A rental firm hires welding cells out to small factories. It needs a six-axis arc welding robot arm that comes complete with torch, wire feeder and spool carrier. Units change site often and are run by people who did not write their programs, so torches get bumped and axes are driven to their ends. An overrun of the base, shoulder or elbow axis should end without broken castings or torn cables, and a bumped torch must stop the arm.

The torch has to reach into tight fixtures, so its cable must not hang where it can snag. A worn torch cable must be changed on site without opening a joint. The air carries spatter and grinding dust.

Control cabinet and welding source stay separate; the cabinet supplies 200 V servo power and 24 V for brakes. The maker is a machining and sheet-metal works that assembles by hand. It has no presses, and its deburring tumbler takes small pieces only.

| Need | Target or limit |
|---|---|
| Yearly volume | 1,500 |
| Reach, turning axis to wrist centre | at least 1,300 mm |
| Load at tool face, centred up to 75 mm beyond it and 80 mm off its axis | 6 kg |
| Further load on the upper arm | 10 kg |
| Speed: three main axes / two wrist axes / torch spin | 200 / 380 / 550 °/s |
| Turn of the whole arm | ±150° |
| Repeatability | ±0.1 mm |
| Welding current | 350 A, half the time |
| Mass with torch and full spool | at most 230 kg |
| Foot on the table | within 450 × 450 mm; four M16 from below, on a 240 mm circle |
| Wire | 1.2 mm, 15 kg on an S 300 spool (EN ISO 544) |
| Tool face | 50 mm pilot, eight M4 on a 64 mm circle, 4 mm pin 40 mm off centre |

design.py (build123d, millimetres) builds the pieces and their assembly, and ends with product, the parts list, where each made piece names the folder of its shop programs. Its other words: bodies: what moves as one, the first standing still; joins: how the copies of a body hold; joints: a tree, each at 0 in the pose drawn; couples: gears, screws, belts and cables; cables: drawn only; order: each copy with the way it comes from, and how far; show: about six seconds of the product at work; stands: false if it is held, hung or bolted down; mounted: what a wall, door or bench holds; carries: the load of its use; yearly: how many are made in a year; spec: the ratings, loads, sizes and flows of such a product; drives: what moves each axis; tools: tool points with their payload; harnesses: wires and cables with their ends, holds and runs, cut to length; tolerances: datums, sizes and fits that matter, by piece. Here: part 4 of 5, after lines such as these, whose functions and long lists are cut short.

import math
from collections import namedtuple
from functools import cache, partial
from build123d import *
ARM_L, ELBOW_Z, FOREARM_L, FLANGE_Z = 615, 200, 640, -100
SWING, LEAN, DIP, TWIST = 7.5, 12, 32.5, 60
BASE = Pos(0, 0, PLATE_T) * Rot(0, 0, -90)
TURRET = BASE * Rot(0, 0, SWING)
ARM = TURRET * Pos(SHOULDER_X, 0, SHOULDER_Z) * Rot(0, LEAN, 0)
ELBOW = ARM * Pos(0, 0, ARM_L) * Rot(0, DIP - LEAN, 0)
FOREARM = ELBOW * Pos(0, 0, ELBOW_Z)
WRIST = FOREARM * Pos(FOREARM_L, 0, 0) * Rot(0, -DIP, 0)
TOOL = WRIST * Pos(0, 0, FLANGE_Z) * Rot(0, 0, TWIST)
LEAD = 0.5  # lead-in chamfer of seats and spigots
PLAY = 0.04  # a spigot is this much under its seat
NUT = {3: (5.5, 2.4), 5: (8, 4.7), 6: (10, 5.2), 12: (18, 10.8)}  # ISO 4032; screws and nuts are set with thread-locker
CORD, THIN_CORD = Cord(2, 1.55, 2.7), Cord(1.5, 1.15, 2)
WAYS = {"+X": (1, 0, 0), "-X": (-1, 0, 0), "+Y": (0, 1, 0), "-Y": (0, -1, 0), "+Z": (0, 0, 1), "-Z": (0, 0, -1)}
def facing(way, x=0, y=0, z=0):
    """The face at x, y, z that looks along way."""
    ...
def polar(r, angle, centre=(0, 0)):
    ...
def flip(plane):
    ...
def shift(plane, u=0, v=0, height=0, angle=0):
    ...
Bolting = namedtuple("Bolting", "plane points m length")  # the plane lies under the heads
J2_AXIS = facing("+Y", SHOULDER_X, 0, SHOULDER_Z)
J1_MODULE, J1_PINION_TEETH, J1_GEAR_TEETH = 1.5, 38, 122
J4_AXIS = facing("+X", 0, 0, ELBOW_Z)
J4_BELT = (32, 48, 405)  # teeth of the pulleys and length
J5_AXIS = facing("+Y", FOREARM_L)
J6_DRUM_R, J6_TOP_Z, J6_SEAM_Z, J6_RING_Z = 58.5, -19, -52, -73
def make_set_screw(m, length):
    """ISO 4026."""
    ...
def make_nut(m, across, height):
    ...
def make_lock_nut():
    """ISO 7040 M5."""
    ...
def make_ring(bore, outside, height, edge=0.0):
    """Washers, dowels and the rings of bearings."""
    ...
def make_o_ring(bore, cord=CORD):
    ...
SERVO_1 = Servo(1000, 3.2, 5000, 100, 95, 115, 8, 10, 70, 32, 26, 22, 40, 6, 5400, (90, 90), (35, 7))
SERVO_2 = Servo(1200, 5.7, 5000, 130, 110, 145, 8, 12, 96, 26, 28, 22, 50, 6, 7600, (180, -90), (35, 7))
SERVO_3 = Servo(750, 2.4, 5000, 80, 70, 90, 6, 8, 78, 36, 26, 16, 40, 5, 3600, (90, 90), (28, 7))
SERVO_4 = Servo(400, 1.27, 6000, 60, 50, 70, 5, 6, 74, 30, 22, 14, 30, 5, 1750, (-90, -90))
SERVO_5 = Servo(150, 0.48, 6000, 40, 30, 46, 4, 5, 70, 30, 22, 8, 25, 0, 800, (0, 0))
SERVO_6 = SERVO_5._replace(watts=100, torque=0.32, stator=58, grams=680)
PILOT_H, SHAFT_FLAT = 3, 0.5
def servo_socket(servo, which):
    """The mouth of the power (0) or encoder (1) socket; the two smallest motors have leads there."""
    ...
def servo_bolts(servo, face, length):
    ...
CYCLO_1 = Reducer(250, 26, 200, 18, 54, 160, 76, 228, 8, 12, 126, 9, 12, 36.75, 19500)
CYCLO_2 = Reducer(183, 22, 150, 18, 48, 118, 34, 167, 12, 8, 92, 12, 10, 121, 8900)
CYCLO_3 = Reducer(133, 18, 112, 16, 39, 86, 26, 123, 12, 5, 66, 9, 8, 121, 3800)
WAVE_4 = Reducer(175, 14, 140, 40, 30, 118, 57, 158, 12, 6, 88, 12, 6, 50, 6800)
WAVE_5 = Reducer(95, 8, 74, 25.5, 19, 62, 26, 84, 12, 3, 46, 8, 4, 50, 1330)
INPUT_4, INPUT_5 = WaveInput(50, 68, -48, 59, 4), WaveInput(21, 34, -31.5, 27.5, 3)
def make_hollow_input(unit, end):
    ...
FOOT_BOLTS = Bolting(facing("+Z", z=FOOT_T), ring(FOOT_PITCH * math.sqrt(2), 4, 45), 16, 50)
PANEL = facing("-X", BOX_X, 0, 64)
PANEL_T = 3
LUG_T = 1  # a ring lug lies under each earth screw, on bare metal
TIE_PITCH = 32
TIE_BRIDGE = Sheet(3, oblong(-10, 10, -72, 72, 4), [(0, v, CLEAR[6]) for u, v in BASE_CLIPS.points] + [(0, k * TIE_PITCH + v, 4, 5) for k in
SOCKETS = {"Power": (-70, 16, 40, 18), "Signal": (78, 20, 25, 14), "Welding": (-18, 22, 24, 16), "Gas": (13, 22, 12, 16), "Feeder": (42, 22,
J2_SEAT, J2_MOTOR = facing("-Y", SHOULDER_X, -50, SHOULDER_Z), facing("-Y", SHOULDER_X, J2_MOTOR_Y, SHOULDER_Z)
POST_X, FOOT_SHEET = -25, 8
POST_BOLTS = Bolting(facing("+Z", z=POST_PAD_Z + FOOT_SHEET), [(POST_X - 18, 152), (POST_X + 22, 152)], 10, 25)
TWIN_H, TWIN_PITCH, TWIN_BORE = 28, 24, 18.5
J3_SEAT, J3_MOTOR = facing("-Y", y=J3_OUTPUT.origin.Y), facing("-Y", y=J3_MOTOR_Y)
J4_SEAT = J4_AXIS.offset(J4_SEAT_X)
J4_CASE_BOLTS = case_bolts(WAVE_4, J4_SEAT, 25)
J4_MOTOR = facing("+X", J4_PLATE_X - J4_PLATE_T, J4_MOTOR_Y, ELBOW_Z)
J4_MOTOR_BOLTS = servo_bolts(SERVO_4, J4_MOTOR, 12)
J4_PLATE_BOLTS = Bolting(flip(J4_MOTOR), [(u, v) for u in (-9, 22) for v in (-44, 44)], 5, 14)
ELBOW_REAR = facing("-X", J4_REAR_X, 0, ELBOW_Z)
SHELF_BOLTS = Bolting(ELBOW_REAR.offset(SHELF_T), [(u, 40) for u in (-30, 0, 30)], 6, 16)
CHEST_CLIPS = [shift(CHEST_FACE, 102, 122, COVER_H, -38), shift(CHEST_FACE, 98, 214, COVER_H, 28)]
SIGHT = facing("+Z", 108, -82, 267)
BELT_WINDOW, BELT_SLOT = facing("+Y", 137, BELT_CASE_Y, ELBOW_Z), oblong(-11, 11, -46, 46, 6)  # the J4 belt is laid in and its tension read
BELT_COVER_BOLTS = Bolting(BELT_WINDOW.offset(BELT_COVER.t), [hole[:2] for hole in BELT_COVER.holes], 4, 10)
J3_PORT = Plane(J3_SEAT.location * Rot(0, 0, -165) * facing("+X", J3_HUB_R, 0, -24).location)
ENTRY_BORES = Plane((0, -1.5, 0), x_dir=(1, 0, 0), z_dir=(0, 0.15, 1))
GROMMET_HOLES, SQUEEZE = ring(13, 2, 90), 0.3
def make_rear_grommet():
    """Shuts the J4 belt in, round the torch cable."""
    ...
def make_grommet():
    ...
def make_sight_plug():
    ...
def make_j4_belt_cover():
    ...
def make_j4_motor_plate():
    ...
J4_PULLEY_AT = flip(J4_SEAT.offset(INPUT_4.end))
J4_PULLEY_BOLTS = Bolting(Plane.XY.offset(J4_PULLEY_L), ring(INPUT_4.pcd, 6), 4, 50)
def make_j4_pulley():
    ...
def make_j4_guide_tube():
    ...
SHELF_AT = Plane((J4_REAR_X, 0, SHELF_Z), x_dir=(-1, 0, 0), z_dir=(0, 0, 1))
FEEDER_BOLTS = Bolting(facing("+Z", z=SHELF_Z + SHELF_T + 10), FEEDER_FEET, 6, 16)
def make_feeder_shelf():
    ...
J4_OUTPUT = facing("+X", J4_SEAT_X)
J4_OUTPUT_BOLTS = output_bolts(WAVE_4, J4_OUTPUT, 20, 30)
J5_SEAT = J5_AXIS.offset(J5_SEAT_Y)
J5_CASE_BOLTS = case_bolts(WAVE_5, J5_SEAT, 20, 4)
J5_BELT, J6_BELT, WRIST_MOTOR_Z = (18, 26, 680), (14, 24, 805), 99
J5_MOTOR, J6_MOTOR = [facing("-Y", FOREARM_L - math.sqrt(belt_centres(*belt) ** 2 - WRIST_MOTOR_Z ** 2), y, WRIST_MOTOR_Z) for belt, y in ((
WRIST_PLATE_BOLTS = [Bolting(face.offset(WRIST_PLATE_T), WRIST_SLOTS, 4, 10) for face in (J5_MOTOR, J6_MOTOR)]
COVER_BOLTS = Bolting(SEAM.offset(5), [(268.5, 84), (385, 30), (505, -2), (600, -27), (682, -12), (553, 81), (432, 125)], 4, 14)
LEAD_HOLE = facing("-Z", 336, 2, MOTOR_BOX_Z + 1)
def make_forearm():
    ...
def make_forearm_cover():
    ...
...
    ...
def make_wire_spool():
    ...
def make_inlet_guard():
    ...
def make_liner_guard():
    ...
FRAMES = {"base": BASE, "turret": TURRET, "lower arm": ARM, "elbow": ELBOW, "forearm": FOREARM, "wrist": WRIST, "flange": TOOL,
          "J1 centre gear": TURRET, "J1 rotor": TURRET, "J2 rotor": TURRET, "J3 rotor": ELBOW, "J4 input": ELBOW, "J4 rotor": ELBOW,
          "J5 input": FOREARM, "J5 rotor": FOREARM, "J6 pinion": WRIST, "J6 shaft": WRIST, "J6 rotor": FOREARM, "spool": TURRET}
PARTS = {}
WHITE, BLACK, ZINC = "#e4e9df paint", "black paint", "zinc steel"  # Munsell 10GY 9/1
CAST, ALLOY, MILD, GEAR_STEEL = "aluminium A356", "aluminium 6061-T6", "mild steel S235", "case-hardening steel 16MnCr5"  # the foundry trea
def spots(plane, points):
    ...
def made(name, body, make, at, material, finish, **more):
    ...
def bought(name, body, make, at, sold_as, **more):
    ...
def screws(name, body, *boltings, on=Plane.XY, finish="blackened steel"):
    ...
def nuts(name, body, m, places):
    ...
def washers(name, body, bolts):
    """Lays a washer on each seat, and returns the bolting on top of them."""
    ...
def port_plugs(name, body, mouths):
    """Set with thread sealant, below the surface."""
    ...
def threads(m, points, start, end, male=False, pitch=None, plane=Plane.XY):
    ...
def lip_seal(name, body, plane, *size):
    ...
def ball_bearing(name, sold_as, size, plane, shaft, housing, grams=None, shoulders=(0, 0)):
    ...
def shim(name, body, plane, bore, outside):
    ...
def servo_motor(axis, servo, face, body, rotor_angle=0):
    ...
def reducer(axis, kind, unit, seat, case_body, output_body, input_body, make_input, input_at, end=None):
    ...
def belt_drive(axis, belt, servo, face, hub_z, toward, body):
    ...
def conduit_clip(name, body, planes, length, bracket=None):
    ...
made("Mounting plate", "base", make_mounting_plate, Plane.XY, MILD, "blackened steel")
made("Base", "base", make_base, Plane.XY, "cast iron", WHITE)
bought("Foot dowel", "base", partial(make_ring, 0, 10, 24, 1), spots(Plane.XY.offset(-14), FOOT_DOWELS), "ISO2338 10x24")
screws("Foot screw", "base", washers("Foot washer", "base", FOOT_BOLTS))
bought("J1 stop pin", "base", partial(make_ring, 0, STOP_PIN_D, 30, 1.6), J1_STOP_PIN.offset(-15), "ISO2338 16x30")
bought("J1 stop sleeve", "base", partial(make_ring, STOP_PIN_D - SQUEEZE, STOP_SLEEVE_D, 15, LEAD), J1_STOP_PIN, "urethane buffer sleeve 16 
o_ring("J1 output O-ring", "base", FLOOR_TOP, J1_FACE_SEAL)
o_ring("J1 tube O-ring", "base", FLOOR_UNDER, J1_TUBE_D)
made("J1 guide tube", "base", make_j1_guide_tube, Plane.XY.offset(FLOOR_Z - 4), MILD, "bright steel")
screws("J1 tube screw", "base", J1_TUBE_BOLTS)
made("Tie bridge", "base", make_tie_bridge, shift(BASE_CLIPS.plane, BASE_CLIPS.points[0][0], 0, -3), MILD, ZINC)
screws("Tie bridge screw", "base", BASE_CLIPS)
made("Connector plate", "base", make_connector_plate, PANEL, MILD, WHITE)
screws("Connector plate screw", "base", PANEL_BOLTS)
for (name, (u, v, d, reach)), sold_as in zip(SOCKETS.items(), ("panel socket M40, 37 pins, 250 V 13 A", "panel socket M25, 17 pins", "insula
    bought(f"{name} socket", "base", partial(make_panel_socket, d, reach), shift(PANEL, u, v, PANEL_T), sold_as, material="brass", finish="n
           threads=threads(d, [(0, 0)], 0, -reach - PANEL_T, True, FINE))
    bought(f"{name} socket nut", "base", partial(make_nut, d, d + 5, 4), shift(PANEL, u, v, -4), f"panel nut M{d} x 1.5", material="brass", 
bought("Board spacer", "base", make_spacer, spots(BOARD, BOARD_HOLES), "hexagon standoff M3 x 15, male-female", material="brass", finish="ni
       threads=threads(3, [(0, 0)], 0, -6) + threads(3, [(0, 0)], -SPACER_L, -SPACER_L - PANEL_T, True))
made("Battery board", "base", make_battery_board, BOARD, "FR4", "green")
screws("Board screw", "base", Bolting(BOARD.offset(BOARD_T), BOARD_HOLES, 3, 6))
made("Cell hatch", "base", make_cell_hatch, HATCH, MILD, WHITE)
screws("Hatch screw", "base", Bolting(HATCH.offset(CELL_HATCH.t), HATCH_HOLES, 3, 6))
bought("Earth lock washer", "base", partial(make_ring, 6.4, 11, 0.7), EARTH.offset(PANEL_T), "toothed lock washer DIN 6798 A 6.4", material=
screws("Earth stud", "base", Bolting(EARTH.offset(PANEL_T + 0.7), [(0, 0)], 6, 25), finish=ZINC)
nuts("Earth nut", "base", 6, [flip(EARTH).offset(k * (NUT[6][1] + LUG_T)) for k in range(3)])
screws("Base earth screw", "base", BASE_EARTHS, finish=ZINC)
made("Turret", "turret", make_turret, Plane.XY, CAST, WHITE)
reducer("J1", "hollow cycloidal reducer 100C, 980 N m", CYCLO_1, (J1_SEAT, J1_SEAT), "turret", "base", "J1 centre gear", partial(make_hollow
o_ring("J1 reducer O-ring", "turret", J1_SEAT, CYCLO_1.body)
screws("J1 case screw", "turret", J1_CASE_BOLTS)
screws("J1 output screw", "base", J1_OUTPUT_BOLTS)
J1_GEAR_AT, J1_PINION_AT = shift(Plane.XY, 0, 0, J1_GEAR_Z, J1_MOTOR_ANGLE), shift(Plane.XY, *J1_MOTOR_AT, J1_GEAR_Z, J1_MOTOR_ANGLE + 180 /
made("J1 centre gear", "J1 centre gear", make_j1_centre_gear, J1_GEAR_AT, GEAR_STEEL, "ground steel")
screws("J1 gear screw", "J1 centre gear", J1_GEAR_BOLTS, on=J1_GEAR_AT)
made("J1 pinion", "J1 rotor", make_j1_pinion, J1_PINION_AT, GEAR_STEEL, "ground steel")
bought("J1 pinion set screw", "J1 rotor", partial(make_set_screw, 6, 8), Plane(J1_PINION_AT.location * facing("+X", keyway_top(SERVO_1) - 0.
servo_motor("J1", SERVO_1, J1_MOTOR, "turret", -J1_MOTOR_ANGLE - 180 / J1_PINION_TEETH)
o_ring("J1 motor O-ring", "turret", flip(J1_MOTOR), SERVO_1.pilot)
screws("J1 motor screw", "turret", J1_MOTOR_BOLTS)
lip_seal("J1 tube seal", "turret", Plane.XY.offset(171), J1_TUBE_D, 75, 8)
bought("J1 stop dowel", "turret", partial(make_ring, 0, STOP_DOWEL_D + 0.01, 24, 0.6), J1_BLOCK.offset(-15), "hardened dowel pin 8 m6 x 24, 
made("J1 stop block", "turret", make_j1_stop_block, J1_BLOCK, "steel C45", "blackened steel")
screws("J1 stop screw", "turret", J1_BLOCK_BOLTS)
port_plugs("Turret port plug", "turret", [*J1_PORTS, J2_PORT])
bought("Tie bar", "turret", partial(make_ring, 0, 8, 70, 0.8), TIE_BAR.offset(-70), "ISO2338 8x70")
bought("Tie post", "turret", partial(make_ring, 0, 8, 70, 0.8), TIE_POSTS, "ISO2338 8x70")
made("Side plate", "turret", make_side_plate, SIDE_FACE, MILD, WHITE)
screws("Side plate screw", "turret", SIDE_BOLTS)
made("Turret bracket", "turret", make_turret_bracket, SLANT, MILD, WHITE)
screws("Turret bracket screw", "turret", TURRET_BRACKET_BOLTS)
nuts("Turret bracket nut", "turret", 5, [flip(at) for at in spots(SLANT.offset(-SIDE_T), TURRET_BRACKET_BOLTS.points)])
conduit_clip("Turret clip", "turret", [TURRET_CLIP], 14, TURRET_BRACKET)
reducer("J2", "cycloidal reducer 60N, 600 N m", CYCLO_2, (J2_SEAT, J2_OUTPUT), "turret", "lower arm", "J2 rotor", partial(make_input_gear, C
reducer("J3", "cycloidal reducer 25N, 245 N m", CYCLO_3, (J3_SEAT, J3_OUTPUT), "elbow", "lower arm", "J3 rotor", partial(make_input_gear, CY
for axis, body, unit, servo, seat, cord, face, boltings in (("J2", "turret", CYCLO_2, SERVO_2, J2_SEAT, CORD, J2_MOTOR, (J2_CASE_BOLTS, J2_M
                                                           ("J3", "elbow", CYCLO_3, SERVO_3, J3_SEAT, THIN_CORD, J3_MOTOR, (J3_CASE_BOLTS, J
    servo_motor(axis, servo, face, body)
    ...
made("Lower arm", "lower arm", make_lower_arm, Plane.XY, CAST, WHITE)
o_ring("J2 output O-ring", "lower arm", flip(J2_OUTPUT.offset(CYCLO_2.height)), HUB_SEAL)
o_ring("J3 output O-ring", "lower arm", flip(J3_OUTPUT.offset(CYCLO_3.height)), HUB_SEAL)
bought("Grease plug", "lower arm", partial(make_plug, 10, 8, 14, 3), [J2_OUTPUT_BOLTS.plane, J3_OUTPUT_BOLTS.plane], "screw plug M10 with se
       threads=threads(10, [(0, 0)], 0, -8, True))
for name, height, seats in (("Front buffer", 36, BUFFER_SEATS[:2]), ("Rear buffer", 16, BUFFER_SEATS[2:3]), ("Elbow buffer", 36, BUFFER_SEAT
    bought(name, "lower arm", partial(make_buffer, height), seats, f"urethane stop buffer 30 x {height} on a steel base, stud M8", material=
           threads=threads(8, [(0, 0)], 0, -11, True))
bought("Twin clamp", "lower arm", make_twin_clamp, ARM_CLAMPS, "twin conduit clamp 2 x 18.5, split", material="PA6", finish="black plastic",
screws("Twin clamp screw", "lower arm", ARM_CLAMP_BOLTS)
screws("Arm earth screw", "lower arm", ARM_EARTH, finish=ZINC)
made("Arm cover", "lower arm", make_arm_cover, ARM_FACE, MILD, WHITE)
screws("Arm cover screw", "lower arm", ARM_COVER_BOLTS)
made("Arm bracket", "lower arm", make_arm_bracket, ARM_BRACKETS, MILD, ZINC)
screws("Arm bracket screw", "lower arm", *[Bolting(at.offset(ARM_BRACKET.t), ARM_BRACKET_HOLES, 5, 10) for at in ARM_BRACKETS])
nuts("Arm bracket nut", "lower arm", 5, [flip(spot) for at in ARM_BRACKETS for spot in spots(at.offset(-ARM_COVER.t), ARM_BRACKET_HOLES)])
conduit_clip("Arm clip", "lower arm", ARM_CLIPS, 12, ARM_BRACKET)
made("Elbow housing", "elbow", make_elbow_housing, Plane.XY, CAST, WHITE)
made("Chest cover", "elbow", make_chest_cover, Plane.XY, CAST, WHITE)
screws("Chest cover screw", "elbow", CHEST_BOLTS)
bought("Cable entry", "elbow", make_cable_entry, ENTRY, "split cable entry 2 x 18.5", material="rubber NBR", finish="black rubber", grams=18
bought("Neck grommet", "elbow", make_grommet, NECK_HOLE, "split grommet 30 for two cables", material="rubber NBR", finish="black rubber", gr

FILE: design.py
bought("Rear grommet", "elbow", make_rear_grommet, ELBOW_REAR, "split grommet 48 for a cable of 22", material="rubber NBR", finish="black rubber", grams=11)
port_plugs("Elbow port plug", "elbow", [J3_PORT])
bought("Sight plug", "elbow", make_sight_plug, SIGHT, "hole plug 30", material="rubber NBR", finish="black rubber", grams=6)
reducer("J4", "strain wave reducer, hollow unit 40, bore 50, 137 N m", WAVE_4, (J4_SEAT, J4_OUTPUT), "elbow", "forearm", "J4 input", partial(make_hollow_input, WAVE_4, INPUT_4), J4_SEAT, INPUT_4)
screws("J4 case screw", "elbow", J4_CASE_BOLTS)
screws("J4 output screw", "forearm", washers("J4 output washer", "forearm", J4_OUTPUT_BOLTS))
made("J4 pulley", "J4 input", make_j4_pulley, J4_PULLEY_AT, ALLOY, "aluminium")
screws("J4 pulley screw", "J4 input", J4_PULLEY_BOLTS, on=J4_PULLEY_AT)
servo_motor("J4", SERVO_4, J4_MOTOR, "elbow")
made("J4 motor plate", "elbow", make_j4_motor_plate, J4_MOTOR, MILD, ZINC)
screws("J4 motor screw", "elbow", J4_MOTOR_BOLTS)
screws("J4 plate screw", "elbow", J4_PLATE_BOLTS)
belt_drive("J4", J4_BELT, SERVO_4, J4_MOTOR, 8, (0, -1, 0), "elbow")
made("J4 belt cover", "elbow", make_j4_belt_cover, BELT_WINDOW, MILD, WHITE)
screws("J4 belt cover screw", "elbow", BELT_COVER_BOLTS)
conduit_clip("Chest clip", "elbow", CHEST_CLIPS, 12)

# ---------------------------------------------------------------- forearm and J5
made("Forearm", "forearm", make_forearm, Plane.XY, CAST, WHITE)
made("J4 guide tube", "forearm", make_j4_guide_tube, J4_OUTPUT_BOLTS.plane, ALLOY, "aluminium")
bought("Forearm grommet", "forearm", make_grommet, LEAD_HOLE, "split grommet 30 for two cables", material="rubber NBR", finish="black rubber", grams=3)
made("Forearm cover", "forearm", make_forearm_cover, Plane.XY, CAST, WHITE)
screws("Forearm cover screw", "forearm", COVER_BOLTS)
reducer("J5", "strain wave reducer, hollow unit 20, bore 21, 25 N m", WAVE_5, (J5_SEAT, J5_OUTPUT), "forearm", "wrist", "J5 input", partial(make_hollow_input, WAVE_5, INPUT_5), J5_SEAT, INPUT_5)
made("J5 ring", "forearm", make_j5_ring, shift(J5_SEAT, angle=-J5_MARK_ANGLE), ALLOY, WHITE)
screws("J5 case screw", "forearm", J5_CASE_BOLTS)
made("J5 pulley", "J5 input", make_j5_pulley, J5_PULLEY_AT, ALLOY, "aluminium")
screws("J5 pulley screw", "J5 input", J5_PULLEY_BOLTS, on=J5_PULLEY_AT)
made("Wrist motor plate", "forearm", make_wrist_motor_plate, [J5_MOTOR, J6_MOTOR], MILD, ZINC)
for axis, servo, belt, face, bolts in zip(("J5", "J6"), (SERVO_5, SERVO_6), (J5_BELT, J6_BELT), (J5_MOTOR, J6_MOTOR), WRIST_PLATE_BOLTS):
    servo_motor(axis, servo, shift(face, angle=180 * (axis == "J5")), "forearm", 180 * (axis == "J5"))
    screws(f"{axis} motor screw", "forearm", servo_bolts(servo, face, 10))
    screws(f"{axis} plate screw", "forearm", bolts)
    belt_drive(axis, belt, servo, face, 4, (FOREARM_L - face.origin.X, 0, -WRIST_MOTOR_Z), "forearm")

# ---------------------------------------------------------------- wrist and J6: greased for life, with liquid gasket on its joint faces
made("Wrist hub", "wrist", make_wrist_hub, WRIST_FACE, "steel C45", "blackened steel")
screws("J5 output screw", "wrist", HUB_BOLTS, on=WRIST_FACE)
made("Wrist housing", "wrist", make_wrist_housing, Plane.XY, CAST, WHITE)
screws("Wrist screw", "wrist", WRIST_BOLTS)
bought("Wrist dowel", "wrist", partial(make_ring, 0, 4, 10, 0.4), spots(WRIST_FACE.offset(-5), WRIST_DOWELS), "ISO2338 4x10")
made("Cross shaft", "J6 shaft", make_cross_shaft, WRIST_FACE, "alloy steel 42CrMo4", "bright steel")
made("Transfer gear", "J6 shaft", make_transfer_gear, shift(WRIST_FACE, angle=PINION_ANGLE), GEAR_STEEL, "ground steel")

SEALED_6800 = "sealed deep groove ball bearing 6800-2RS C3, 10 x 19 x 5"  # keeps the wrist's grease from the belts
ball_bearing("Hub bearing", SEALED_6800, SHAFT_BEARING, WRIST_FACE.offset(-SHAFT_BEARING[2]), "J6 shaft", "wrist", grams=5)
ball_bearing("Pulley bearing", SEALED_6800, SHAFT_BEARING, WRIST_FACE.offset(SHAFT_PULLEY_Z), "J6 shaft", "J5 input", grams=5)
J6_PULLEY_AT = flip(WRIST_FACE.offset(SHAFT_PULLEY_Z))
made("J6 pulley", "J6 shaft", make_j6_pulley, J6_PULLEY_AT, ALLOY, "aluminium")
bought("Cross shaft set screw", "J6 shaft", partial(make_set_screw, 4, 10), Plane(J6_PULLEY_AT.location * facing("+X", 15 - SHAFT_FLAT, 0, SHAFT_SCREW_Z).location), "ISO4026 M4x10")
made("Transfer pinion", "J6 pinion", make_transfer_pinion, shift(PINION_AXIS, angle=PINION_ANGLE + 180 / TRANSFER_TEETH[1]), GEAR_STEEL, "ground steel")
HYPOID = "hypoid reducer, lapped gear set, 2 to 90 teeth, 12 N m without end and 24 N m at peak"
bought("Hypoid pinion", "J6 pinion", make_hypoid_pinion, PINION_AXIS, HYPOID, material="alloy steel", finish="ground steel", grams=25, threads=threads(6, [(0, 0)], PINION_END, -5, True))
ball_bearing("Pinion bearing", "angular contact ball bearing 7900, 10 x 22 x 6, 30 degrees", HEAD_BEARING, PINION_AXIS.offset(GEAR_ROOM), "J6 pinion", "wrist", grams=10, shoulders=(4, 0))
ball_bearing("Tail bearing", "angular contact ball bearing 707, 7 x 19 x 6, 30 degrees", TAIL_BEARING, PINION_AXIS.offset(-TAIL_BEARING[2]), "J6 pinion", "wrist", grams=8, shoulders=(0, 4))
bought("Pinion nut", "J6 pinion", partial(make_nut, 6, 10, 3), flip(PINION_AXIS).offset(TAIL_BEARING[2]), "ISO4035 M6")
shim("Pinion shim", "wrist", PINION_AXIS.offset(PINION_SHOULDER), 17, HEAD_BEARING[1])
shim("Preload shim", "wrist", flip(PINION_AXIS).offset(TAIL_BEARING[2]), 14, TAIL_BEARING[1])
ON_FLANGE = Plane.XY.offset(-FLANGE_Z)
shim("Backlash shim", "flange", ON_FLANGE.offset(CROWN_Z - SHIM), ROLLER_BORE, 82)
bought("Hypoid ring", "flange", make_hypoid_ring, ON_FLANGE, HYPOID, material="alloy steel", finish="ground steel", grams=240, threads=threads(CROWN_BOLTS.m, CROWN_BOLTS.points, CROWN_Z, CROWN_Z + 6))
screws("Hypoid ring screw", "flange", CROWN_BOLTS, on=ON_FLANGE)
ROLLER = "crossed roller bearing 70 x 100 x 13, split outer ring, 27.7 kN"
bought("J6 bearing inner ring", "flange", partial(make_ring, ROLLER_BORE, 84.1, ROLLER_W, LEAD), ON_FLANGE.offset(ROLLER_Z), ROLLER, material="bearing steel", finish="ground steel", grams=150)
bought("J6 bearing outer ring", "wrist", partial(make_ring, 84.3, ROLLER_OD, ROLLER_W, LEAD), Plane.XY.offset(ROLLER_Z), ROLLER, material="bearing steel", finish="ground steel", grams=200)
made("J6 bearing ring", "wrist", make_j6_bearing_ring, Plane.XY, ALLOY, WHITE)
screws("J6 ring screw", "wrist", J6_RING_BOLTS)
lip_seal("J6 upper seal", "wrist", Plane.XY.offset(J6_TOP_Z - 4), 50, 58, 4)
lip_seal("J6 lower seal", "wrist", facing("-Z", z=J6_RING_Z + 7), 80, 95, 7)
made("Tool flange", "flange", make_tool_flange, ON_FLANGE, "steel C45", "blackened steel")

# ---------------------------------------------------------------- torch
bought("Tool dowel", "flange", partial(make_ring, 0, 4, 10, 0.4), spots(facing("-Z", z=5), TOOL_PIN), "ISO2338 4x10")
made("Torch adapter", "flange", make_torch_adapter, Plane.XY, ALLOY, "aluminium")
screws("Tool screw", "flange", TOOL_BOLTS)
made("Torch body", "flange", make_torch_body, Plane.XY, ALLOY, "dark grey anodised aluminium")
screws("Torch body screw", "flange", BODY_BOLTS)
made("Torch bush", "flange", make_torch_bush, [Plane.XY.offset(3), facing("-Z", z=STEM_Z)], "phenolic laminate", "brown plastic")
made("Power tube", "flange", make_power_tube, Plane.XY, "brass C360", "brass", threads=threads(12, [(0, 0)], POWER_TOP, POWER_TOP - 12, True, 1))
CABLE_END = "torch cable's end with union nut M12 x 1 and wire liner, 350 A"
bought("Cable nut", "flange", make_cable_nut, Plane.XY.offset(POWER_TOP), CABLE_END, material="brass", finish="brass", grams=45, threads=threads(12, [(0, 0)], -8, 0, pitch=1))
bought("Cable liner", "flange", partial(make_ring, LINER_BORE, LINER_D, POWER_TOP + NUT_TOP - ROLLS_Z - 4), Plane.XY.offset(ROLLS_Z + 4), CABLE_END, material="spring steel", finish="bright steel", grams=7, flexible=True)
bought("Cable lock nut", "flange", partial(make_nut, 12, 17, 3), Plane.XY.offset(POWER_TOP - 11), "thin lock nut M12 x 1", material="brass", finish="brass", grams=3.5, threads=threads(12, [(0, 0)], 0, 3, pitch=1))
bought("Cable boot", "flange", make_cable_boot, Plane.XY.offset(POWER_TOP), "insulating boot for a torch cable's end of 22", material="silicone", finish="black rubber", grams=7)
PULL_UNIT, SENSOR_UNIT = "in-line wire pull unit 48 V 60 W, with an insulated core for 350 A and gas", "torch shock sensor with break contact 24 V and a flexible insulated core for 350 A, gas and wire"
bought("Pull drive", "flange", make_pull_drive, Plane.XY, PULL_UNIT, material="aluminium", finish="black plastic", grams=1000,
       threads=[thread for tip in SENSOR_SCREWS for thread in threads(6, [(0, 0)], DIMPLE, 14, plane=tip)])
bought("Drive insulator", "flange", make_drive_insulator, Plane.XY, PULL_UNIT, material="phenolic laminate", finish="brown plastic", grams=7)
bought("Drive core", "flange", make_drive_core, Plane.XY, PULL_UNIT, material="brass", finish="brass", grams=75)
screws("Pull drive screw", "flange", *PULL_BOLTS)
bought("Shock sensor", "flange", make_shock_sensor, Plane.XY, SENSOR_UNIT, material="aluminium", finish="black rubber", grams=350)
bought("Sensor insulator", "flange", make_sensor_insulator, Plane.XY, SENSOR_UNIT, material="phenolic laminate", finish="brown plastic", grams=10)
bought("Sensor core", "flange", make_sensor_core, Plane.XY, SENSOR_UNIT, material="copper", finish="copper", grams=120)
for (name, (d, mouth)), sold_as in zip(PLUGS.items(), (PULL_UNIT, SENSOR_UNIT, SENSOR_UNIT)):
    bought(f"{name} contact band", "flange", partial(make_contact_band, d), mouth, sold_as, material="beryllium copper", finish="silver", grams=0.6, flexible=True)
    bought(f"{name} O-ring", "flange", partial(make_o_ring, d + CORD.deep - CORD.d), mouth.offset(-2 - CORD.wide / 2), sold_as, material="rubber FKM", finish="black rubber", grams=0.3)
bought("Sensor set screw", "flange", partial(make_set_screw, 6, 12), [tip.offset(12) for tip in SENSOR_SCREWS], "ISO4026 M6x12")
made("Neck clamp", "flange", make_neck_clamp, Plane.XY, ALLOY, "aluminium")
bought("Clamp set screw", "flange", partial(make_set_screw, 6, 8), [tip.offset(8) for tip in CLAMP_SCREWS], "ISO4026 M6x8")
bought("Neck key", "flange", partial(make_ring, 0, 4, 12, 0.2), NECK_KEY, "ISO2338 4x12")
screws("Neck screw", "flange", NECK_BOLT)
made("Torch neck", "flange", make_torch_neck, Plane.XY, "copper", "copper", threads=threads(12, [(0, 0)], 0, -14, pitch=1, plane=NECK_END))
bought("Neck sleeve", "flange", make_neck_sleeve, Plane.XY, "glass-braided silicone insulating tube 15 x 18, 4 kV, 250 C", material="silicone", finish="#b5482a plastic", grams=20)
made("Neck jacket", "flange", make_neck_jacket, Plane.XY, "brass C260", "chrome")
bought("Neck liner", "flange", make_neck_liner, Plane.XY, "steel coil liner 1.6 x 3.5 for 1.2 wire", material="spring steel", finish="bright steel", grams=14, flexible=True)
bought("Gas diffuser", "flange", make_gas_diffuser, NECK_END, "tip holder and gas diffuser M12 x 1 / M6", material="brass", finish="brass", grams=50,
       threads=threads(16, [(0, 0)], 0, 23, True, 1) + threads(12, [(0, 0)], 0, -10, True, 1) + threads(6, [(0, 0)], 42, 33))
bought("Contact tip", "flange", make_contact_tip, NECK_END, "contact tip M6 x 40 for 1.2 wire", material="copper", finish="copper", grams=14, threads=threads(6, [(0, 0)], 42, 35, True))
bought("Nozzle insulator", "flange", make_nozzle_insulator, NECK_END, "ceramic nozzle insulator M16 x 1 / M20 x 1", material="ceramic", finish="black plastic", grams=9,
       threads=threads(16, [(0, 0)], 0, 20, pitch=1) + threads(20, [(0, 0)], 4, 20, True, 1))
made("Gas nozzle", "flange", make_gas_nozzle, NECK_END, "copper", "chrome", threads=threads(20, [(0, 0)], 4, 22, pitch=1))

# ---------------------------------------------------------------- wire feeder and spool
made("Feeder shelf", "elbow", make_feeder_shelf, SHELF_AT, MILD, BLACK)
screws("Shelf screw", "elbow", SHELF_BOLTS)
bought("Feeder frame", "elbow", make_feeder_frame, Plane.XY, "four-roll wire feed plate, insulated", material="PA6-GF30", finish="black plastic", grams=1900,
       threads=threads(12, [(0, 0)], 0, -12, plane=INLET) + threads(5, FEEDER_MOTOR_BOLTS.points, 0, -12, plane=FEEDER_MOTOR) + threads(4, WINDOW_BOLTS.points, -2, -12, plane=WINDOW_BOLTS.plane)
       + threads(6, [(0, 0)], -5, -29, plane=CABLE_PIN_BOLT.plane))
bought("Cable plug", "elbow", make_cable_plug, Plane.XY, "torch cable's power pin 16, 350 A", material="brass", finish="brass", grams=65)
screws("Cable plug screw", "elbow", CABLE_PIN_BOLT)
bought("Feeder motor", "elbow", make_feeder_motor, Plane.XY, "wire feed gear motor 42 V 100 W", material="steel", finish=BLACK, grams=2000)
screws("Feeder motor screw", "elbow", FEEDER_MOTOR_BOLTS)
bought("Feeder window", "elbow", make_feeder_window, Plane.XY, "roll guard of the wire feed plate", material="PC", finish="dark grey plastic", grams=28)
screws("Window screw", "elbow", WINDOW_BOLTS)
bought("Inlet guard", "elbow", make_inlet_guard, INLET, "wire conduit coupling M12 with short bend guard", material="PA6", finish="black rubber", grams=45, threads=threads(12, [(0, 0)], 0, -10, True))
screws("Feeder screw", "elbow", FEEDER_BOLTS)
made("Spool post", "turret", make_spool_post, facing("+Z", POST_X, POST_Y), MILD, WHITE)
made("Post foot", "turret", make_post_foot, POST_FOOT_AT, MILD, WHITE)
made("Head plate", "turret", make_head_plate, HEAD_AT, MILD, WHITE)
screws("Post screw", "turret", POST_BOLTS)
made("Outlet arm", "turret", make_outlet_arm, OUTLET_AT, MILD, WHITE)
made("Spool case", "turret", make_spool_case, SPOOL, "ABS", "#7b8a92 plastic")
screws("Spool case screw", "turret", CASE_BOLTS)
CASE_WASHERS = spots(SPOOL.offset(CASE_WALL), [hole[:2] for hole in CASE_HOLES[1:]])
bought("Spool case washer", "turret", partial(make_ring, 6.4, 30, 2), CASE_WASHERS, "large washer 6.4 x 30 x 2", material="steel", finish=ZINC, grams=10)
nuts("Spool case nut", "turret", 6, [at.offset(2) for at in CASE_WASHERS])
made("Spool spindle", "turret", make_spool_spindle, SPOOL, "free-cutting steel 11SMnPb30", ZINC)
screws("Spindle screw", "turret", SPINDLE_BOLT)
bought("Friction washer", "turret", partial(make_ring, 20.5, 58, 2), SPOOL.offset(HUB_Z - 2), "fibre friction washer 20.5 x 58 x 2", material="phenolic laminate", finish="brown plastic", grams=6)
made("Spool hub", "spool", make_spool_hub, SPOOL, "acetal (POM)", "black plastic")
screws("Driver screw", "spool", Bolting(SPOOL.offset(SPOOL_AT), DRIVE_PIN, 5, 12))  # its head lies in the spool's driving hole
bought("Driver nut", "spool", make_lock_nut, [flip(at) for at in spots(SPOOL.offset(HUB_Z), DRIVE_PIN)], "ISO7040 M5")
bought("Thrust washer", "turret", partial(make_ring, 20.2, 28, 1), SPOOL.offset(SPINDLE_Z - SPRING_L - 1), "shim ring DIN 988 20 x 28 x 1", material="steel", finish="bright steel", grams=2)
made("Brake spring", "turret", make_brake_spring, SPOOL.offset(SPINDLE_Z - SPRING_L), "spring steel", "bright steel")
bought("Brake washer", "turret", partial(make_ring, 8.4, 30, 2), SPOOL.offset(SPINDLE_Z), "large washer 8.4 x 30 x 2", material="steel", finish=ZINC, grams=10)
screws("Brake screw", "turret", BRAKE_BOLT, on=SPOOL)
WIRE = "welding wire 1.2, 15 kg on a spool S 300"
bought("Wire spool", "spool", make_wire_spool, SPOOL.offset(SPOOL_AT), WIRE, material="PS", finish="black plastic", grams=700)
bought("Welding wire", "spool", partial(make_ring, 210, 276, SPOOL_W - 10), SPOOL.offset(SPOOL_AT + 5), WIRE, material="steel", finish="copper", grams=15000)
made("Spool collar", "spool", make_spool_collar, SPOOL, ALLOY, "aluminium")
screws("Collar screw", "spool", Bolting(COLLAR_SCREW, [(0, 0)], 5, 16), on=SPOOL)  # its end lies in the hub's cross hole
made("Spool lid", "turret", make_spool_lid, Plane(SPOOL.location * LID_AT.location), "PC", "clear")
LATCHES_AT = [Plane(SPOOL.location * latch.location).offset(FORM_SCATTER) for latch in LATCHES]
bought("Lid latch", "turret", make_lid_latch, LATCHES_AT, "spring latch 20 x 82 x 0.8, hard stainless 301", material="stainless steel", finish="bright steel", grams=12, flexible=True)
screws("Latch screw", "turret", *[Bolting(latch.offset(LATCH_T), LATCH_HOLES, 3, 8) for latch in LATCHES_AT])
nuts("Latch nut", "turret", 3, [flip(spot) for latch in LATCHES_AT for spot in spots(latch.offset(-FORM_SCATTER - CASE_WALL - PLAY / 2), LATCH_HOLES)])
bought("Liner guard", "turret", make_liner_guard, GUARD, "wire conduit coupling M12 with ceramic bell mouth and bend guard", material="PA6", finish="black rubber", grams=120, threads=threads(12, [(0, 0)], 0, -OUTLET_T - 12, True))
nuts("Liner guard nut", "turret", 12, flip(GUARD).offset(OUTLET_T))


def placed(name):
    shape = PARTS[name].make()
    return [place * shape for place in PARTS[name].places]


def copies(*names):
    return [copy for name in names for copy in ([f"{name}-{k + 1}" for k in range(len(PARTS[name].places))] if name in PARTS else [name])]


def point(frame, *xyz):
    return [round(v, 3) for v in (frame * Pos(*xyz)).position]


def direction(frame, *xyz):
    return [round(v, 6) for v in ((frame * Pos(*xyz)).position - frame.position).normalized()]


# ================================================================ order of assembly
def put(*names, way="+Z", travel=60):
    """Pieces come along an axis of the first one named."""
    name, _, number = copies(names[0])[0].rpartition("-")
    return {"put": copies(*names), "from": direction(PARTS[name].places[int(number) - 1], *WAYS[way]), "travel": travel}


def bracketed(cover, bracket, frame):
    steps = [put(cover), put(bracket), put(f"{bracket} screw"), put(f"{bracket} nut")]
    return [*group(cover.lower(), steps, frame, "-Y", 60), put(f"{cover} screw")]


def each(name, **how):
    return [put(copy, **how) for copy in copies(name)]


def group(name, steps, frame, way, travel):
    return [{"group": name, "steps": steps}, {"put": [f"@{name}"], "from": direction(frame, *WAYS[way]), "travel": travel}]


def at_feet(name):
    """These come in from the side, under the turret's rim."""
    return [{"put": [copy], "path": [[0, 0, 55], point(BASE, 2 * u, 2 * v, 30)]} for copy, (u, v) in zip(copies(name), FOOT_BOLTS.points)]


def motor(axis):
    return [f"{axis} motor {part}" for part in ("stator", "rotor", "brake", "encoder", "seal") if f"{axis} motor {part}" in PARTS]


def gearing(axis):
    return [f"{axis} reducer {part}" for part in ("case", "output", "input")]


def bearing(name):
    return f"{name} inner ring", f"{name} outer ring"


def main_drive(axis, frame):
    return [put(f"{axis} reducer O-ring"), put(*gearing(axis), travel=90), put(f"{axis} case screw"), put(f"{axis} motor O-ring"),
            *group(f"{axis} motor", [put(*motor(axis))], frame, "+Y", 90), put(f"{axis} motor screw", travel=40), put(f"{axis} input screw")]


def belt_motor(axis, plate, frame, way, travel):
    steps = [put(*motor(axis)), put(plate), put(f"{axis} motor screw"), put(f"{axis} motor pulley"), put(f"{axis} pulley set screw")]
    return [*group(f"{axis} motor", steps, frame, way, travel), put(f"{axis} plate screw", travel=25), {"put": copies(f"{axis} belt"), "in_place": "threaded"}]


PEDESTAL = [put("Turret"), put("J1 tube seal", way="-Z"), put("J1 reducer O-ring"), put("J1 stop dowel"), put("J1 stop block"), put("J1 stop screw"), put("Tie bar", travel=80), put("Tie post", way="-Z", travel=140), *each("Turret port plug"),
            *group("J1 reducer", [put(*gearing("J1")), put("J1 centre gear"), put("J1 gear screw")], TURRET, "-Z", 70), put("J1 case screw"),
            *group("base", [put("Base"), put("J1 stop pin"), put("J1 stop sleeve"), put("J1 output O-ring", travel=80), put("Tie bridge"), put("Tie bridge screw", travel=70)], BASE, "-Z", 100), put("J1 output screw", travel=110),
            put("J1 tube O-ring", travel=80), put("J1 guide tube", way="-Z", travel=200), put("J1 tube screw", travel=80)]
CONNECTOR_PANEL = [put("Connector plate"), *[step for name in SOCKETS for step in (put(f"{name} socket"), put(f"{name} socket nut", way="-Z"))], put("Board spacer"), put("Battery board"), put("Board screw"),
                   put("Earth lock washer"), put("Earth stud"), *each("Earth nut")]
ELBOW_UNIT = [put("Elbow housing"), *main_drive("J3", ELBOW),
              *group("J4 reducer", [put(*gearing("J4")), put("J4 pulley"), put("J4 pulley screw")], ELBOW, "+X", 120), put("J4 case screw"),
              *belt_motor("J4", "J4 motor plate", ELBOW, "-X", 60), put("J4 belt cover"), put("J4 belt cover screw"), put("Sight plug"), put("Elbow port plug")]
WRIST_UNIT = [put("Wrist housing"), put("Pinion shim", way="-Z"),
              *group("pinion", [put("Hypoid pinion"), put(*bearing("Pinion bearing"), way="-Z"), put("Transfer pinion", way="-Z"), put(*bearing("Tail bearing"), way="-Z"), put("Pinion nut")], WRIST, "-Y", 50),
              *group("J6 bearing", [put("J6 bearing ring"), put("J6 lower seal"), put(*bearing("J6 bearing")), put("Backlash shim"), put("Hypoid ring")], WRIST, "-Z", 60), put("J6 ring screw"),
              put("Tool flange", way="-Z", travel=70), put("Hypoid ring screw"), put("J6 upper seal")]
FOREARM_DRIVES = [*group("J5 reducer", [put(*gearing("J5")), put("J5 pulley"), put("J5 pulley screw")], FOREARM, "+Y", 70), put("J5 ring"), put("J5 case screw"),
                  *group("wrist hub", [put("Wrist hub"), put("Wrist dowel")], WRIST, "+Y", 60), put("J5 output screw"), put("Preload shim", way="-Z"),
                  *group("cross shaft", [put("Cross shaft"), put("Transfer gear"), put(*bearing("Hub bearing"), way="-Z", travel=100)], WRIST, "+Y", 110),
                  put(*bearing("Pulley bearing"), way="-Z"), put("J6 pulley"), put("Cross shaft set screw", travel=20), *group("wrist", WRIST_UNIT, WRIST, "+Y", 40), put("Wrist screw"),
                  *belt_motor("J5", "Wrist motor plate-1", FOREARM, "-Y", 160), *belt_motor("J6", "Wrist motor plate-2", FOREARM, "-Y", 160)]
# The neck's three tubes are slid into each other while straight, and bent together
NECK_TUBES = [put("Torch neck"), {"put": copies("Neck sleeve"), "along": "Torch neck-1"}, {"put": copies("Neck jacket"), "along": "Neck sleeve-1"}]
TORCH = [put("Tool dowel"),
         *group("torch body", [put("Torch adapter"), put("Torch body", way="-Z"), put("Torch body screw"), *each("Torch bush"), put("Power tube", travel=250), put("Cable lock nut"),
                               put("Cable nut", "Cable liner", travel=150), put("Cable boot")], TOOL, "-Z", 95), put("Tool screw", travel=130),
         put("Pull drive", "Drive insulator", "Drive core", "Drive contact band", "Drive O-ring", way="-Z", travel=100), *each("Pull drive screw"),
         put("Shock sensor", "Sensor insulator", "Sensor core", "Sensor contact band", "Sensor O-ring", "Neck contact band", "Neck O-ring", way="-Z"), *each("Sensor set screw", travel=20),
         *group("neck clamp", [put("Neck clamp"), put("Neck key")], TOOL, "-Z", 40), *each("Clamp set screw"), *group("neck", NECK_TUBES, TOOL, "-Z", 70), put("Neck screw"),
         {"put": copies("Neck liner"), "in_place": "threaded"}, put("Gas diffuser"), put("Contact tip"), put("Nozzle insulator", travel=90), put("Gas nozzle", travel=90)]
WIRE_SUPPLY = [put("Feeder shelf", way="+X"), put("Shelf screw"), put("Feeder frame", travel=150), put("Feeder screw"), put("Cable plug", way="+X", travel=480), put("Cable plug screw"),
               put("Feeder motor", way="+Y"), put("Feeder motor screw"),
               put("Feeder window", way="-Y"), put("Window screw"), put("Inlet guard"),
               *group("post", [put("Spool post"), put("Post foot", way="+X"), put("Head plate")], TURRET, "+Z", 40), put("Post screw"),
               *group("outlet", [put("Outlet arm"), put("Liner guard"), put("Liner guard nut")], TURRET, "+Y", 40), put("Spool case"), *each("Lid latch"), *each("Latch screw"), *each("Latch nut", travel=10),
               put("Spool case screw", travel=30), put("Spool case washer"), put("Spool case nut"),
               put("Spool spindle"), put("Spindle screw", travel=40), put("Friction washer", travel=120), *group("hub", [put("Spool hub"), put("Driver screw", travel=130), put("Driver nut")], TURRET, "+Y", 120),
               put("Thrust washer"), put("Brake spring"), put("Brake washer"), put("Brake screw"), put("Wire spool", "Welding wire", travel=130), put("Spool collar"), put("Collar screw", travel=20),
               put("Spool lid", way="-Z", travel=140)]

ORDER = [*PEDESTAL, put("Base earth screw"),
         put("J1 motor O-ring"), *group("J1 motor", [put(*motor("J1")), put("J1 pinion", way="-Z"), put("J1 pinion set screw")], TURRET, "+Z", 160), put("J1 motor screw"),
         *main_drive("J2", TURRET), *group("lower arm", [put("Lower arm"), put("J2 output O-ring"), put("J3 output O-ring")], ARM, "-Y", 60), put("J2 output washer"), put("J2 output screw"), put("Front buffer", travel=20), put("Rear buffer", travel=20), put("Elbow buffer", travel=20),
         *group("elbow", ELBOW_UNIT, ARM, "+Y", 20), put("J3 output washer"), put("J3 output screw"), put("Grease plug"), put("Arm earth screw"),
         put("Forearm", way="+X"), put("J4 output washer"), put("J4 output screw"), put("J4 guide tube", travel=160), put("Neck grommet", travel=15), put("Forearm grommet", travel=15), *FOREARM_DRIVES,
         put("Twin clamp"), put("Twin clamp screw"), put("Cable entry", way="+Y"),
         *bracketed("Side plate", "Turret bracket", TURRET), *bracketed("Arm cover", "Arm bracket", ARM), put("Chest cover", way="-Y"), put("Chest cover screw"), put("Forearm cover", way="-Y"), put("Forearm cover screw"),
         *[step for name in ("Turret clip", "Arm clip", "Chest clip") for step in (*each(name, travel=20), *each(f"{name} screw", travel=20))], put("Turret clip nut", travel=12), *each("Arm clip nut", travel=12),
         *TORCH, *WIRE_SUPPLY, put("Rear grommet", travel=10),
         *group("connector panel", CONNECTOR_PANEL, BASE, "-X", 60), put("Connector plate screw"), put("Cell hatch"), put("Hatch screw"),
         *group("plate", [put("Mounting plate"), put("Foot dowel")], BASE, "-Z", 40), *at_feet("Foot washer"), *at_feet("Foot screw")]

PRESSED = [("Foot dowel", "Mounting plate"), ("J1 stop pin", "Base"), ("J1 stop sleeve", "J1 stop pin"), ("J1 stop dowel", "Turret"), ("Wrist dowel", "Wrist hub"), ("Tool dowel", "Tool flange"), ("Neck key", "Neck clamp"), ("Cable boot", "Cable nut"),
           ("J1 tube seal", "Turret"), ("J6 upper seal", "Wrist housing"), ("J6 lower seal", "J6 bearing ring"), *[(f"{axis} motor seal", f"{axis} motor stator") for axis in ("J1", "J2", "J3")],
           ("Neck grommet", "Elbow housing"), ("Rear grommet", "Elbow housing"), ("Sight plug", "Elbow housing"), ("Forearm grommet", "Forearm"),
           ("Transfer gear", "Cross shaft"), ("Transfer pinion", "Hypoid pinion"),
           ("Hub bearing inner ring", "Cross shaft"), ("Pulley bearing inner ring", "Cross shaft"), ("Pulley bearing outer ring", "J5 pulley"),
           ("Pinion bearing inner ring", "Hypoid pinion"), ("Pinion bearing outer ring", "Wrist housing"), ("Tail bearing inner ring", "Hypoid pinion")]
# Retaining compound, which also seals the tie posts against J1's grease; epoxy in the torch
BONDED = [("Tie bar", "Turret"), ("Tie post", "Turret"), ("J4 guide tube", "Forearm"), ("Torch bush", "Torch body"), ("Torch bush", "Power tube")]
JOINS = [[copy, f"{seat}-1", how] for how, pairs in (("press", PRESSED), ("glue", BONDED)) for name, seat in pairs for copy in copies(name)]
JOINS += [["Spool lid-1", latch, "snap"] for latch in copies("Lid latch")]
JOINS += [["Neck clamp-1", "Neck jacket-1", "clamp"], ["Cable liner-1", "Cable nut-1", "crimp"]]
JOINS += [["Post foot-1", "Spool post-1", "weld"], ["Head plate-1", "Spool post-1", "weld"]]  # MAG fillet welds

# Hub and housing of the wrist each carry one bearing of the pinion: their dowel holes are reamed in the set-up that bores its seat, and held to a close position
DOWEL_POSITION = 0.02
TOLERANCES = {name: {"datums": [point(face.location, *at, 0) for at in (polar(43, 90), *WRIST_DOWELS)],
                     "features": [{"at": point(face.location, *at, depth), "size": "H7", "position": DOWEL_POSITION} for at in WRIST_DOWELS]}
              for name, face, depth in (("Wrist hub", Plane.XY, -3), ("Wrist housing", WRIST_FACE, 3))}


# ================================================================ joints and drives
def hinge(name, on, moves, frame, plane, **more):
    return {"name": name, "type": "hinge", "on": on, "moves": moves, "at": point(frame, *plane.origin), "axis": direction(frame, *plane.z_dir), **more}


JOINTS = [hinge("J1", "base", "turret", BASE, Plane.XY, range=[-170 - SWING, 170 - SWING]),
          hinge("J2", "turret", "lower arm", TURRET, J2_AXIS, range=[-90 - LEAN, 155 - LEAN]),
          hinge("J3", "lower arm", "elbow", ELBOW, facing("+Y"), range=[-150 + LEAN - DIP, 85 + LEAN - DIP]),
          hinge("J4", "elbow", "forearm", ELBOW, J4_AXIS, range=[-155, 155]),
          hinge("J5", "forearm", "wrist", FOREARM, J5_AXIS, range=[DIP - 225, DIP + 45]),
          hinge("J6", "wrist", "flange", WRIST, Plane.XY, range=[-205 - TWIST, 205 - TWIST]),
          *[hinge(name, on, name, FRAMES[on], plane) for name, on, plane in (
              ("J1 centre gear", "turret", J1_GEAR_AT), ("J1 rotor", "turret", J1_PINION_AT), ("J2 rotor", "turret", flip(J2_MOTOR)), ("J3 rotor", "elbow", flip(J3_MOTOR)),
              ("J4 input", "elbow", J4_SEAT), ("J4 rotor", "elbow", J4_MOTOR), ("J5 input", "forearm", J5_SEAT), ("J5 rotor", "forearm", flip(J5_MOTOR)),
              ("J6 pinion", "wrist", PINION_AXIS), ("J6 shaft", "wrist", WRIST_FACE), ("J6 rotor", "forearm", flip(J6_MOTOR)))],
          hinge("spool", "turret", "spool", TURRET, SPOOL, holds_by=["Friction washer-1", "Spool hub-1"])]


def in_unit(follows, axis, ratio):
    return {"follows": follows, "drive": axis, "ratio": ratio, "between": copies(f"{axis} reducer input", f"{axis} reducer output"), "unit": True}


# The J6 belt is counted against the wrist; its motor also makes up for J5's turn
COUPLES = [in_unit("J1 centre gear", "J1", -CYCLO_1.ratio), in_unit("J2 rotor", "J2", CYCLO_2.ratio), in_unit("J3 rotor", "J3", -CYCLO_3.ratio),
           in_unit("J4 input", "J4", -WAVE_4.ratio), in_unit("J5 input", "J5", -WAVE_5.ratio),
           {"follows": "J1 rotor", "drive": "J1 centre gear", "ratio": -J1_GEAR_TEETH / J1_PINION_TEETH, "between": copies("J1 pinion", "J1 centre gear")},
           {"follows": "J6 pinion", "drive": "J6", "ratio": HYPOID_TEETH[1] / HYPOID_TEETH[0], "between": copies("Hypoid pinion", "Hypoid ring"), "unit": True},
           {"follows": "J6 shaft", "drive": "J6 pinion", "ratio": -TRANSFER_TEETH[1] / TRANSFER_TEETH[0], "between": copies("Transfer gear", "Transfer pinion")},
           *[{"follows": f"{axis} rotor", "drive": drive, "between": copies(f"{axis} motor pulley", f"{axis} pulley"), "belt": f"{axis} belt-1"}
             for axis, drive in (("J4", "J4 input"), ("J5", "J5 input"), ("J6", "J6 shaft"))]]


def drive(axis, servo, ratio, efficiency, speed, **more):
    rated = servo.torque * ratio * efficiency
    return {"joint": axis, "by": copies(*motor(axis)[:2]), "rated": round(rated, 1), "peak": round(2.7 * rated, 1), "speed": speed, "brake": True, **more}


# At the joints' top speeds the motors turn at 4720, 4840, 4640, 5380, 5180 and 4230 rpm.
# J3's motor could give more than its reducer is rated for; the amplifier holds its peak.
J4_DRAG, J5_DRAG = 1.25, 0.36  # N m that seals and grease take at the inputs of the hollow reducers
DRIVES = [drive("J1", SERVO_1, CYCLO_1.ratio * J1_GEAR_TEETH / J1_PINION_TEETH, 0.8, 240), drive("J2", SERVO_2, CYCLO_2.ratio, 0.85, 240), drive("J3", SERVO_3, CYCLO_3.ratio, 0.85, 230, rated=245, peak=530),
          drive("J4", SERVO_4, WAVE_4.ratio * J4_BELT[1] / J4_BELT[0], 1 - J4_DRAG * J4_BELT[0] / J4_BELT[1] / SERVO_4.torque, 430),
          drive("J5", SERVO_5, WAVE_5.ratio * J5_BELT[1] / J5_BELT[0], 1 - J5_DRAG * J5_BELT[0] / J5_BELT[1] / SERVO_5.torque, 430),
          drive("J6", SERVO_6, HYPOID_TEETH[1] / HYPOID_TEETH[0] * TRANSFER_TEETH[1] / TRANSFER_TEETH[0] * J6_BELT[1] / J6_BELT[0], 0.6, 630, **{"with": "J5"})]

# ================================================================ wiring
def site(frame, at, **ways):
    return {"at": point(frame, *at), **{word: direction(frame, *way) for word, way in ways.items()}}


def lead(frame, *places):
    return [point(frame, *place) for place in places]


def end_on(name, by, at, out, **ways):
    return {"on": f"{name}-1", "by": by, **site(PARTS[name].places[0], at, out=out, **ways)}


def panel_end(name, by, drawn=False):
    end = end_on(f"{name} socket", by, (0, 0, -SOCKETS[name][3] - PANEL_T), (0, 0, -1))
    return {**end, "on": "Connector plate-1", "drawn": end["on"]} if drawn else end


def motor_end(axis, which, leaving):
    """The plug on the power (0) or encoder (1) socket; an angled one has a way of leaving."""
    servo, name = SERVOS[axis], f"J{axis} motor {('stator', 'encoder')[which]}"
    mouth = servo_socket(servo, which)
    end = end_on(name, (("Micro-Fit 2x3", "JST GH 7"), ("M17 6", "M12 8"))[bool(servo.key)][which], mouth.origin, mouth.z_dir)
    if leaving:
        end["exit"] = direction(FRAMES[PARTS[name].body], *leaving)
        end["row"] = list(Vector(end["out"]).cross(Vector(end["exit"])))
    if not servo.key and not which:
        end["after"] = "J6 plate screw-1"
    return {**end, "keyed": "by length and label"}


def held_by(name, k, at, along):
    return {"by": f"{name}-{k}", **site(PARTS[name].places[k - 1], at, along=along)}


def bridge_tie(side, bundle):
    return {"tie": "Tie bridge-1", **site(PARTS["Tie bridge"].places[0], (0, -side * TIE_PITCH, TIE_BRIDGE.t + bundle / 2), along=(1, 0, 0))}


def pin_tie(name, k, bundle, angle, height):
    return {"tie": f"{name}-{k}", **site(PARTS[name].places[k - 1], (*polar(4 + bundle / 2, angle), height), along=(*polar(1, angle - 90), 0))}


def trunk_holds(side, bundle):
    """The power harness (-1) and the signal harness (1) are held side by side."""
    return {"base": bridge_tie(side, bundle), "post": pin_tie("Tie post", 1, bundle, -5, 45 + 8 * side), "trough": pin_tie("Tie bar", 1, TWIN_BORE, 155, 33 - 11 * side),
            **{name: held_by("Twin clamp", k, (-side * TWIN_PITCH / 2, 0, TWIN_H / 2), (0, 1, 0)) for k, name in ((1, "arm low"), (2, "arm high"))},
            "chest": held_by("Cable entry", 1, shift(ENTRY_BORES, -side * TWIN_PITCH / 2).origin, -ENTRY_BORES.z_dir),
            "neck": held_by("Neck grommet", 1, (*GROMMET_HOLES[side > 0], -2), (0, 0, 1)),
            "forearm": held_by("Forearm grommet", 1, (*GROMMET_HOLES[side > 0], -2), (0, 0, -1))}


# Each bundle lies in a free loop under the base's floor, which winds and unwinds with J1, and then rises through the guide tube
J1_LOOPS = {-1: [(-70, -62, 26), (-10, -112, 16), (48, -98, 14), (48, -48, 16), (8, -18, 34), (-1, -13, 80)],
            0: [(-68, 30, 28), (-20, 88, 16), (40, 94, 14), (62, 50, 14), (14, 14, 30), (-4, 10, 80)],
            1: [(-80, 70, 28), (-20, 120, 14), (55, 116, 12), (102, 58, 12), (74, 8, 12), (26, 2, 30), (14, 2, 80)]}


def lug(name, k, out, height=-LUG_T):
    return {"on": f"{name}-{k}", "by": "ring M6", **site(PARTS[name].places[k - 1], (0, 0, height), out=out, row=(0, 0, 1))}

def trunk_runs(side, j1, trough, j2, j3, neck, j4):
    return [{"via": ["base", j1, *lead(BASE, *J1_LOOPS[side]), *lead(TURRET, (9, 9 * side, 165)), "post", trough, "trough"], "cover": "braid"},
            {"via": ["trough", j2, *lead(TURRET, (66 - 10 * side, -140 + 6 * side, 340), (124 - 13 * side, -152, 440), (155 - 12 * side, -146, 540)), "arm low", 186,
                     "arm high", j3, *lead(ARM, (-30 - 12 * side, -140, 495), (14 - 11 * side, -132, 590 + 5 * side), (70 - 8 * side, -133, 656 + 9 * side)), "chest"], "cover": "conduit 14"},
            {"via": ["chest", neck, *lead(ELBOW, (118 - 10 * side, -95, 136 + 8 * side), (118 - 6 * side, -45, 128 + 8 * side), (112, 15, 114 + 7 * side)), "neck"], "cover": "braid"},
            {"via": ["chest", j4, *lead(ELBOW, (114 - 9 * side, -115, 160 + 4 * side), (98, -75, 196 + 8 * side), (92, -30, 204 + 7 * side), (135, 5 * side - 9, 208 + 6 * side)),
                     *lead(FOREARM, (270, 5 * side - 9, 8 + 6 * side), (318, 6 * side - 6, 26)), "forearm"], "cover": "braid"}]


def branches(letter, *ways, **more):
    """Each way is a length and the points that lead it."""
    starts = 2 * [("post", TURRET)] + 2 * [("neck", ELBOW)] + 2 * [("forearm", FOREARM)]
    return [{"via": [hold, length, *lead(frame, *places), f"{letter}{axis}"], **more} for axis, (hold, frame), (length, *places) in zip(SERVOS, starts, ways)]


SERVOS = {1: SERVO_1, 2: SERVO_2, 3: SERVO_3, 4: SERVO_4, 5: SERVO_5, 6: SERVO_6}
MOTOR_WIRES = {1: (1.5, 6), 2: (1.5, 9), 3: (0.75, 4.8), 4: (0.5, 2.6), 5: (0.5, 1.6), 6: (0.5, 0.9)}  # mm2, A
MOTOR_PINS = [("U", "red"), ("V", "white"), ("W", "black"), ("PE", "green-yellow"), ("BRAKE+", "yellow"), ("BRAKE-", "blue")]
ENCODER_COLOURS = ["red", "black", "blue", "violet", "orange", "brown", "screen"]
FEED_WIRES = [("FEED+", "brown", 2.4), ("FEED-", "blue", 2.4)]
TORCH_WIRES = [("PULL+", "red", 1.3), ("PULL-", "black", 1.3), ("SHOCK_A", "white", 0.02), ("SHOCK_B", "grey", 0.02)]
WELD_AMPS = 250  # 350 A at half duty


def encoder_nets(axis):
    return ["+5V", "GND", f"SD{axis}_P", f"SD{axis}_N", "VBAT", "GND", "SCREEN"]


SIGNAL_NETS = 2 * ["+5V", "GND"] + [net for axis in SERVOS for net in encoder_nets(axis)[2:4]] + ["SCREEN"]  # the board's spacers earth the screens at the connector plate
# The wrist motors are plugged outside the forearm; as they slide in, their leads' slack goes behind and between them
WRIST_SLACK = [(330, 16, 100), (298, 18, 112), (292, 0, 95), (324, -6, 84)]
POWER_HARNESS = {
    "name": "Power", "after": "J4 guide tube-1",
    "ends": {"panel": panel_end("Power", "M40 37", True), "earth": {**lug("Earth nut", 1, (1, 0, 0), NUT[6][1]), "on": "Earth stud-1"},
             "base earth": lug("Base earth screw", 2, (0.6, 1, 0)), "arm earth": lug("Arm earth screw", 1, (0, -1, 0)),
             **{f"m{axis}": motor_end(axis, 0, leaving) for axis, leaving in zip(SERVOS, ((3, 0, 1), (0, -1, -1), (1, 0, 0), None, (0, 1, 0), (0, 1, 0)))}},
    "holds": trunk_holds(-1, 16),
    "runs": [{"via": ["panel", 195, *lead(BASE, (-205, -80, 75)), "base"], "cover": "braid"}, ["panel", 120, *lead(BASE * PANEL.location, (-68, 2, -52), (-61, -24, -34)), "earth"],
             ["base earth", 170, *lead(BASE, (-225, -42, 66)), "base"], ["arm low", 55, "arm earth"],
             *trunk_runs(-1, 570, 100, 470, 364, 220, 402),
             *branches("m", (180, (-25, -92, 235), (-50, -65, 268)), (315, (0, -90, 240), (5, -55, 310), (30, 20, 375)), (125,), (125,),
                       (180, *WRIST_SLACK, (342, -25, 95)), (200, *WRIST_SLACK, (330, -40, 95)), cover="sleeve")],
    "wires": [[net if net == "PE" else f"J{axis} {net}", f"panel.{6 * axis - 5 + k}", f"m{axis}.{k + 1}", f"{size if k < 4 else 0.5} mm2 flex {colour}", (amps, amps, amps, 0, 0.5, 0.5)[k]]
              for axis, (size, amps) in MOTOR_WIRES.items() for k, (net, colour) in enumerate(MOTOR_PINS)]
    + [["PE", "panel.37", "earth.1", "2.5 mm2 green-yellow"], ["PE", "base earth.1", "arm earth.1", "1.5 mm2 flex green-yellow"]]}
